We keep hearing from machine shops that run SK40 holders in machining centres whose drawbar has the Japanese MAS 403 gripper for BT40. They need a pull stud that fits both sides, with coolant through it. Please design one for 20,000 a year. We're a small tooling works: there's no money for dies, and one operator minds several machines, so nothing filed or matched by hand. It should cost us about €5 to make.

The holder is DIN 69871 size 40. Its small end is 24.5 mm across and 68.4 mm from the gauge line. It has a 17 H7 counterbore at least 6 mm deep, with a 60° mouth opened to 19 mm, then an M16 x 2 hole, 28 mm deep or more from the end face. Don't ask for more than 50 N·m of tightening, because the taper swells. Users have torque wrenches with ordinary open-ended heads, no special sockets. The gripper wants a 15 mm head on a 10 mm neck, both +0/-0.1, and a 45° pull face whose outer edge is 93.4 mm from the gauge line. The drawbar knocks the tool out on a face at 100.4 mm. Its coolant tube seals on that same face, on a rim between 5.5 and 8.5 mm across.

The drawbar pulls with up to 12 kN, and I want no permanent stretch at 30 kN. Coolant comes at 70 bar and 20 l/min. Don't lose more than 10 bar on the way through, and don't let any creep back to the spindle taper. Spindles run to 12,000 rpm. It should last a year of two-shift work and not rust on a damp shelf.

# The design

**What the brief fixes**

All heights are from the seat, where the stud bears on the holder's small end.

- Pull face, outer edge: 93.4 - 68.4 = 25 mm.
- Knock-out face: 100.4 - 68.4 = 32 mm.
- Load cases: 12 kN at every tool change, 30 kN once without yield, and tightening to 50 N·m.
- Coolant at 70 bar acts on the 17 mm counterbore and pushes the stud out with 227 mm² x 7 MPa = 1.6 kN. The joint therefore has to hold 13.6 kN.

**Decisions**

1. **A head placed for this pairing.** A normal BT40 knob has its shoulder 28 mm from the seat. On an SK40 holder that puts the pull face at 96.4 mm, 3 mm beyond where the gripper pulls, so the taper would not be drawn home. A DIN 69872 head, 19 mm across, does not suit the 15 mm gripper. I keep the MAS 403 head and shorten the neck, which gives 25 and 32 mm.

2. **One solid piece, screwed in against a flange.** A separate head would add a joint in the 12 kN path and another part to pay for. The flange is 23 mm across, which leaves 0.75 mm a side inside the 24.5 mm holder end. The shank is 25 mm long and stays 3 mm off the floor of the shallowest hole.

3. **Neck and bore sized together.** At 20 l/min a 4 mm bore runs at 26.5 m/s. Two velocity heads (entry, exit and friction) come to about 7 bar. A 3 mm bore would lose about 22 bar. The neck is thinnest at 9.9 mm, where its section is π/4 x (9.9² - 4²) = 64 mm². That gives 186 MPa at 12 kN and 466 MPa at 30 kN.

4. **Large radii where the neck changes section.** The neck meets the pull face in R3 and the flange in R5. The R5 blend dips 0.05 mm a side below the ground neck, so the grinding wheel runs out into it without leaving a step.

5. **A tough core under a hard skin.** The pull face left by the R3 blend runs from 11.8 to 15 mm across, 68 mm² seen along the axis. If the fingers cover half of it, 12 kN gives about 350 MPa, with sliding at each change. That calls for a hard surface, but a neck hardened right through would be brittle in tension. Case-hardening steel 20MnCr5 gives a 58 HRC skin on a core expected to yield at 750 MPa or more. A 0.6 mm case takes up a fifth of the 3 mm neck wall.

6. **An end face shared by three jobs.** It takes the knock, seals the coolant tube and carries a grinding centre. The 60° centre opens the bore to only 4.7 mm. A 30° lead-in cone, 4 mm long, guides the head between the fingers and, after the R1 rim, leaves the face flat out to 9.2 mm. The tube's rim at 5.5 to 8.5 mm lands wholly on it. A 45° cone of the same length would leave at most 7 mm.

7. **The seal on the pilot.** A ring under the flange has no room: between the 19 mm mouth and the seat's 22 mm edge there is 1.5 mm of width, and a 1.5 mm cord needs a 1.85 mm groove. Sealing compound in the thread would be hand work at every change of stud. I put a 14 x 1.5 O-ring round the pilot.
   - The groove root is 14.6 mm, so the ring stretches 4% and its cord thins to about 1.47 mm. In the 1.2 mm gap to a 17 mm bore that is 18% squeeze.
   - Coolant pushes the ring towards the seat. The land on that side ends 1.78 mm below the seat, just past the holder's mouth, which ends at 1.73 mm. As drawn, the ring is therefore backed by the pilot's close fit and not by the open mouth, but only by 0.04 mm.

8. **Pilot and seat.** The pilot is 16.99 mm across and 5 mm long, and it centres the stud. An undercut 1.2 mm wide and 0.4 mm deep gives the wheel a run-out.

9. **Thread.** M16 x 2 with 12 mm at full diameter between its chamfers. Behind it is a 13 mm relief, 4 mm long with R1 roots, below the thread's root so that the tool runs out cleanly. Its section is 120 mm², which sees 250 MPa at 30 kN. Merely oiled, the joint takes about 3.2 N·m per kN, and 50 N·m would give a preload of 15.6 kN, only 2 kN more than the 13.6 kN needed. Thread and seat therefore get a low-friction paste at packing. At about 2.4 N·m per kN, preload is 20.8 kN.

10. **Two flats that stop short of the seat.** They are 18.9 mm apart for a 19 mm spanner and 13.1 mm wide. For a 21 mm spanner they would be only about 9.5 mm wide. Cut right through, they would leave the seat narrower than the 19 mm mouth at two places, with no contact there. They stop 1.8 mm above the seat in an R1 foot, so the seat remains a full ring. Being opposite and equal, they also keep the stud balanced.

11. **Bar, not forgings.** A 60 mm length of 25 mm bar weighs about 230 g, and most of it becomes chips. A forging would save steel, but it needs dies, and nearly every face would still be cut. At 20,000 a year, bar suits the cost aim better. For the same reason only faces that meet the holder or the gripper are ground.

**Making the stud**

1. Turn the thread end from 25 mm bar: bore, centre, pilot, seat, groove and thread. Pilot and seat are cut in one chucking so that they run true.
2. Hold it by the thread in a split bush, seated on the flange, and turn the head end. The bore is drilled from both ends, about seven diameters each.
3. Mill both flats with a corner-radius cutter, then tumble off the burrs.
4. Mask thread and relief, plug the bore, carburise, quench and temper. The masked places stay tough.
5. Blacken, then laser "SK40" and "MAS 403 45°" on the flange rim, between the flats.
6. Grind head, neck, pilot and seat between the two centres, taking 0.1 to 0.15 mm a side. About 0.45 to 0.5 mm of case remains.
7. Check for cracks, gauge and oil.

**Bought part**

- One O-ring 14 x 1.5, nitrile.

**Assembly**

1. Wash the stud and flush the bore.
2. Put a thin sleeve over the thread so the crests can't cut the ring.
3. Grease the ring, stretch it over sleeve and pilot, and let it drop untwisted into the groove.
4. Put the low-friction paste on thread and seat, oil the rest, and pack the stud so that ground faces don't touch.

**Check against the brief**

- Gripper: met. Head 15 mm and neck 10 mm (upper limits, to be ground to +0/-0.1 mm), 45°, pull edge at 93.4 mm and end face at 100.4 mm from the gauge line.
- Holder fit: met. The flange lies inside the end face, the 16.99 mm pilot enters the 17 H7 counterbore and ends 1 mm off its floor, and the tip clears the floor by 3 mm.
- Coolant tube: met. The flat runs from 4.7 to 9.2 mm across.
- 12 kN pull: the neck sees 186 MPa against an expected core yield of 750 MPa, so it doesn't yield. The joint is to be tested. With the paste, preload is 20.8 kN against 13.6 kN. A quarter less is normal scatter and leaves 15.6 kN (50 / 2.4 x 0.75). Without the paste it would leave 11.7 kN, and a stud that works loose can let go of a turning tool. The holder's thread must be clean, the paste left on and a torque wrench used. Before release, the paste must be proven at about 2.4 N·m per kN, and the taper's swelling measured at the upper end of the scatter (50 / 2.4 x 1.25 = 26 kN).
- 30 kN without stretch: to be tested on hardened samples. The neck sees 466 MPa against an expected core yield of 750 MPa.
- 50 N·m and an ordinary spanner: to be tested. A 19 mm spanner fits, but above the R1 foot its jaws bear on only about 3.2 mm of flat height. The pressure there must first be worked out, from at least 3.8 kN a jaw (50 N·m / 13.1 mm).
- Pressure loss: about 7 bar against 10, to be tested.
- No coolant at the taper: to be tested at 70 bar. The backing land reaches past the mouth by less than 0.05 mm, so a holder deburred wider than 19 mm weakens it. The groove must move about 0.5 mm towards the thread; the pilot has room.
- 12,000 rpm: symmetrical by shape, to be tested.
- A year of two shifts: to be tested. The ring and the pull face are the wearing places. Fatigue at the neck's radii and in the thread is still to be calculated.
- Rust: to be tested. Black oxide holds oil, but the ground faces and the lasered letters are bare and rely on the oil alone, or on the paste at the seat. The packing needs a rust-inhibiting bag as well.
- €5: not costed. Bar stock, one standard ring, no dies and limited grinding serve it; the marking and the paste add to it. Every step, hardening and masking included, must be priced before release.
- Nothing filed or matched by hand: met. Burrs are tumbled off and fits are ground to size.

Another hazard stays open: the stud suits only SK40 holders in MAS 403 grippers. In a BT40 holder it would sit 3 mm short, so box and catalogue must name the pairing. The gripper could then drop or throw the tool, and the M16 hole is the same in both holders. Each stud is therefore marked with both its holder and its gripper, at some cost. The letters are lasered without depth on the flange rim, where the spanner's jaws don't rub them; they aren't in the model yet. The buyer must still say whether marking is enough for shops that also run BT40 holders.

design.py (build123d, millimetres) builds the pieces and their assembly, and ends with product, the parts list, where each made piece names the folder of its shop programs. Its other words: order: each copy with the way it comes from, and how far; stands: false if it is held, hung or bolted down; mounted: what a wall, door or bench holds; part_of: the larger machine; yearly: how many are made in a year; spec: the ratings, loads, sizes and flows of such a product.

FILE: design.py
from math import radians, tan

from build123d import *


# The stud's axis is z; z = 0 is the seat that bears on the holder, and the head points up.
head_top = 32
gauge_length = 25  # seat to the outer edge of the pull face
head_d = 15
lead_length = 4
lead_angle = 30
rim_r = 1
pull_angle = 45
neck_d = 10
under_head_r = 3  # behind the head
neck_foot_r = 5
neck_foot_d = 9.9  # the blend dips under the ground neck, and the wheel runs out into it

flange_d = 23
flange_t = 6
bevel_width = 1
bevel_angle = 30
bevel_r = 0.5
seat_chamfer = 0.5
across_flats = 18.9
lip_t = 1.8  # the flats stop here and leave the seat a full ring
flat_foot_r = 1

# Pilot: 17 h7, for the counterbore of a DIN 69871 SK40 holder
pilot_d = 16.99
pilot_length = 5
pilot_chamfer = 0.2

# Grinding undercut, which keeps the corner under the seat clear of the holder's mouth
undercut_width = 1.2
undercut_depth = 0.4
undercut_r = 0.5

# Seal: O-ring 14 x 1.5, stretched 4 % and squeezed 18 % in the counterbore, below the chamfer of its mouth
ring_bore = 14
ring_cord = 1.5
groove_z = -2.8
groove_width = 1.85
groove_d = 14.6
groove_r = 0.2
groove_chamfer = 0.1

# Thread: ISO 965 M16 x 2 6g, right-handed, for a DIN 69871 SK40 holder
thread_d = 16
thread_pitch = 2
shank_length = 25
relief_d = 13
relief_length = 4
relief_root_r = 1  # DIN 76 for this pitch
tip_length = 1  # plain, at the relief's diameter
tip_chamfer = 0.2

# Coolant bore, with a 60 degree centre at each end to grind between
bore_d = 4
centre_d = 4.7  # the same at the tip
centre_angle = 60

roll_angle = 20

face_d = head_d - 2 * lead_length * tan(radians(lead_angle))
land_top = head_top - lead_length
neck_top = gauge_length - (head_d - neck_d) / 2 / tan(radians(pull_angle))
foot_centre = (neck_foot_d / 2 + neck_foot_r, flange_t + neck_foot_r)
bevel_z = flange_t - bevel_width * tan(radians(bevel_angle))
undercut_d = pilot_d - 2 * undercut_depth
relief_end = -pilot_length - relief_length
thread_end = tip_length - shank_length
thread_chamfer = (thread_d - relief_d) / 2
centre_depth = centre_d / 2 / tan(radians(centre_angle / 2))  # to the cone's apex


def make_stud():
    # Corners of the half section from tip to head: radius, height, blend
    corners = [
        (0, -shank_length, 0),
        (relief_d / 2 - tip_chamfer, -shank_length, 0),
        (relief_d / 2, tip_chamfer - shank_length, 0),
        (relief_d / 2, thread_end, 0),
        (thread_d / 2, thread_end + thread_chamfer, 0),
        (thread_d / 2, relief_end - thread_chamfer, 0),
        (relief_d / 2, relief_end, relief_root_r),
        (relief_d / 2, -pilot_length, relief_root_r),
        (pilot_d / 2 - pilot_chamfer, -pilot_length, 0),
        (pilot_d / 2, pilot_chamfer - pilot_length, 0),
        (pilot_d / 2, -undercut_width, 0),
        (undercut_d / 2, undercut_depth - undercut_width, undercut_r),
        (undercut_d / 2, 0, undercut_r),
        (flange_d / 2 - seat_chamfer, 0, 0),
        (flange_d / 2, seat_chamfer, 0),
        (flange_d / 2, bevel_z, bevel_r),
        (flange_d / 2 - bevel_width, flange_t, bevel_r),
        (foot_centre[0], flange_t, 0),
        (neck_d / 2, foot_centre[1], 0),
        (neck_d / 2, neck_top, under_head_r),
        (head_d / 2, gauge_length, 0),
        (head_d / 2, land_top, 0),
        (face_d / 2, head_top, rim_r),
        (0, head_top, 0),
    ]
    with BuildPart() as stud:
        # Turned body
        with BuildSketch(Plane.XZ) as half:
            Polygon([(r, z) for r, z, _ in corners], align=None)
            for r, z, blend in corners:
                if blend:
                    fillet(half.vertices().sort_by_distance((r, z))[0], blend)
            with Locations(foot_centre):  # blend from neck to flange
                Circle(neck_foot_r, mode=Mode.SUBTRACT)
        revolve(axis=Axis.Z)

        # O-ring groove with broken edges
        with BuildSketch(Plane.XZ):
            with Locations((pilot_d / 2, groove_z)):
                RectangleRounded(pilot_d - groove_d, groove_width, groove_r)
        revolve(axis=Axis.Z, mode=Mode.SUBTRACT)
        chamfer(stud.edges(Select.LAST).filter_by(GeomType.CIRCLE).group_by(SortBy.RADIUS)[-1], groove_chamfer)

        # Coolant bore and centres
        Hole(bore_d / 2)
        with Locations(Plane.XY.offset(head_top), Plane.YX.offset(shank_length)):
            Cone(0, centre_d / 2, centre_depth, align=(Align.CENTER, Align.CENTER, Align.MAX), mode=Mode.SUBTRACT)

        # Spanner flats
        with BuildSketch(Plane.YZ):
            with Locations((across_flats / 2, lip_t)):
                RectangleRounded(flange_t, flange_t, flat_foot_r, align=Align.MIN)
            mirror(about=Plane.YZ)
        extrude(amount=flange_d / 2, both=True, mode=Mode.SUBTRACT)
    return stud.part


def make_o_ring():
    # Stretched onto the groove's root; the cord keeps its free size, though it thins 2 %
    with BuildPart() as ring:
        Torus((groove_d + ring_cord) / 2, ring_cord / 2)
    return ring.part


axis_height = flange_d / 2

if __name__ == "__main__":
    stud = make_stud()
    o_ring = make_o_ring()
    assembly = Compound(children=[
        Location((0, 0, axis_height), (roll_angle, -90, 0)) * stud,  # Stud-1
        Location((-groove_z, 0, axis_height), (0, -90, 0)) * o_ring,  # O-ring-1
    ])

product = {
    "name": "Pull stud for SK40 holders in MAS 403 45 degree grippers, M16 x 57, with coolant bore",
    "yearly": 20000,
    "pieces": {
        # Head, neck, pilot and seat are ground bright after blackening; one finish is named
        "Stud": {"folder": "stud", "material": "case-hardening steel 20MnCr5", "finish": "blackened steel",
                 "threads": [{"male": True, "d": thread_d, "pitch": thread_pitch,
                              "from": [0, 0, thread_end], "to": [0, 0, relief_end]}]},
        "O-ring": {"bought": f"ORING {ring_bore}x{ring_cord}", "material": "rubber NBR", "finish": "black rubber"},
    },
    # The ring is stretched over a sleeve on the thread and drops into its groove
    "order": [{"put": ["Stud-1"]}, {"put": ["O-ring-1"], "from": [1, 0, 0], "travel": shank_length}],
    "part_of": "DIN 69871 SK40 tool holder of a machining centre with a BT40 (MAS 403) 45 degree gripper",
    "stands": False,  # it is screwed into the holder
    "mounted": ["Stud-1"],  # by its thread, pilot and seat
    "spec": {
        "size": [head_top + shank_length, flange_d, flange_d],
        "grams": 70,
        "mates": [
            # Gripper: head and neck, counted from the seat
            ["Stud-1", f"57 mm type for DIN 69871 size 40 holders in MAS 403 grippers: neck {neck_d}, knob {head_d}, "
                       f"{pull_angle} degree shoulder at {gauge_length}, end at {head_top}", [0, 0, axis_height], [-1, 0, 0]],
            # Holder: seat, pilot and thread
            ["Stud-1", "DIN 69871 size 40 small end, counterbore 17 H7", [0, 0, axis_height], [1, 0, 0]],
            ["Stud-1", "M16"]],
        # The drawbar pulls all round the 45 degree face, and tightening to 50 N m preloads the shank
        "loads": [{"on": "Stud-1", "newtons": 12000, "way": [-1, 0, 0], "at": [-gauge_length, 0, axis_height]},
                  {"in": "Stud-1", "bar": 70}],
        "flows": [{"of": "coolant", "bar": 70, "bore": bore_d,
                   "in": [1 - head_top, 0, axis_height], "out": [shank_length - 1, 0, axis_height]}],
    },
}
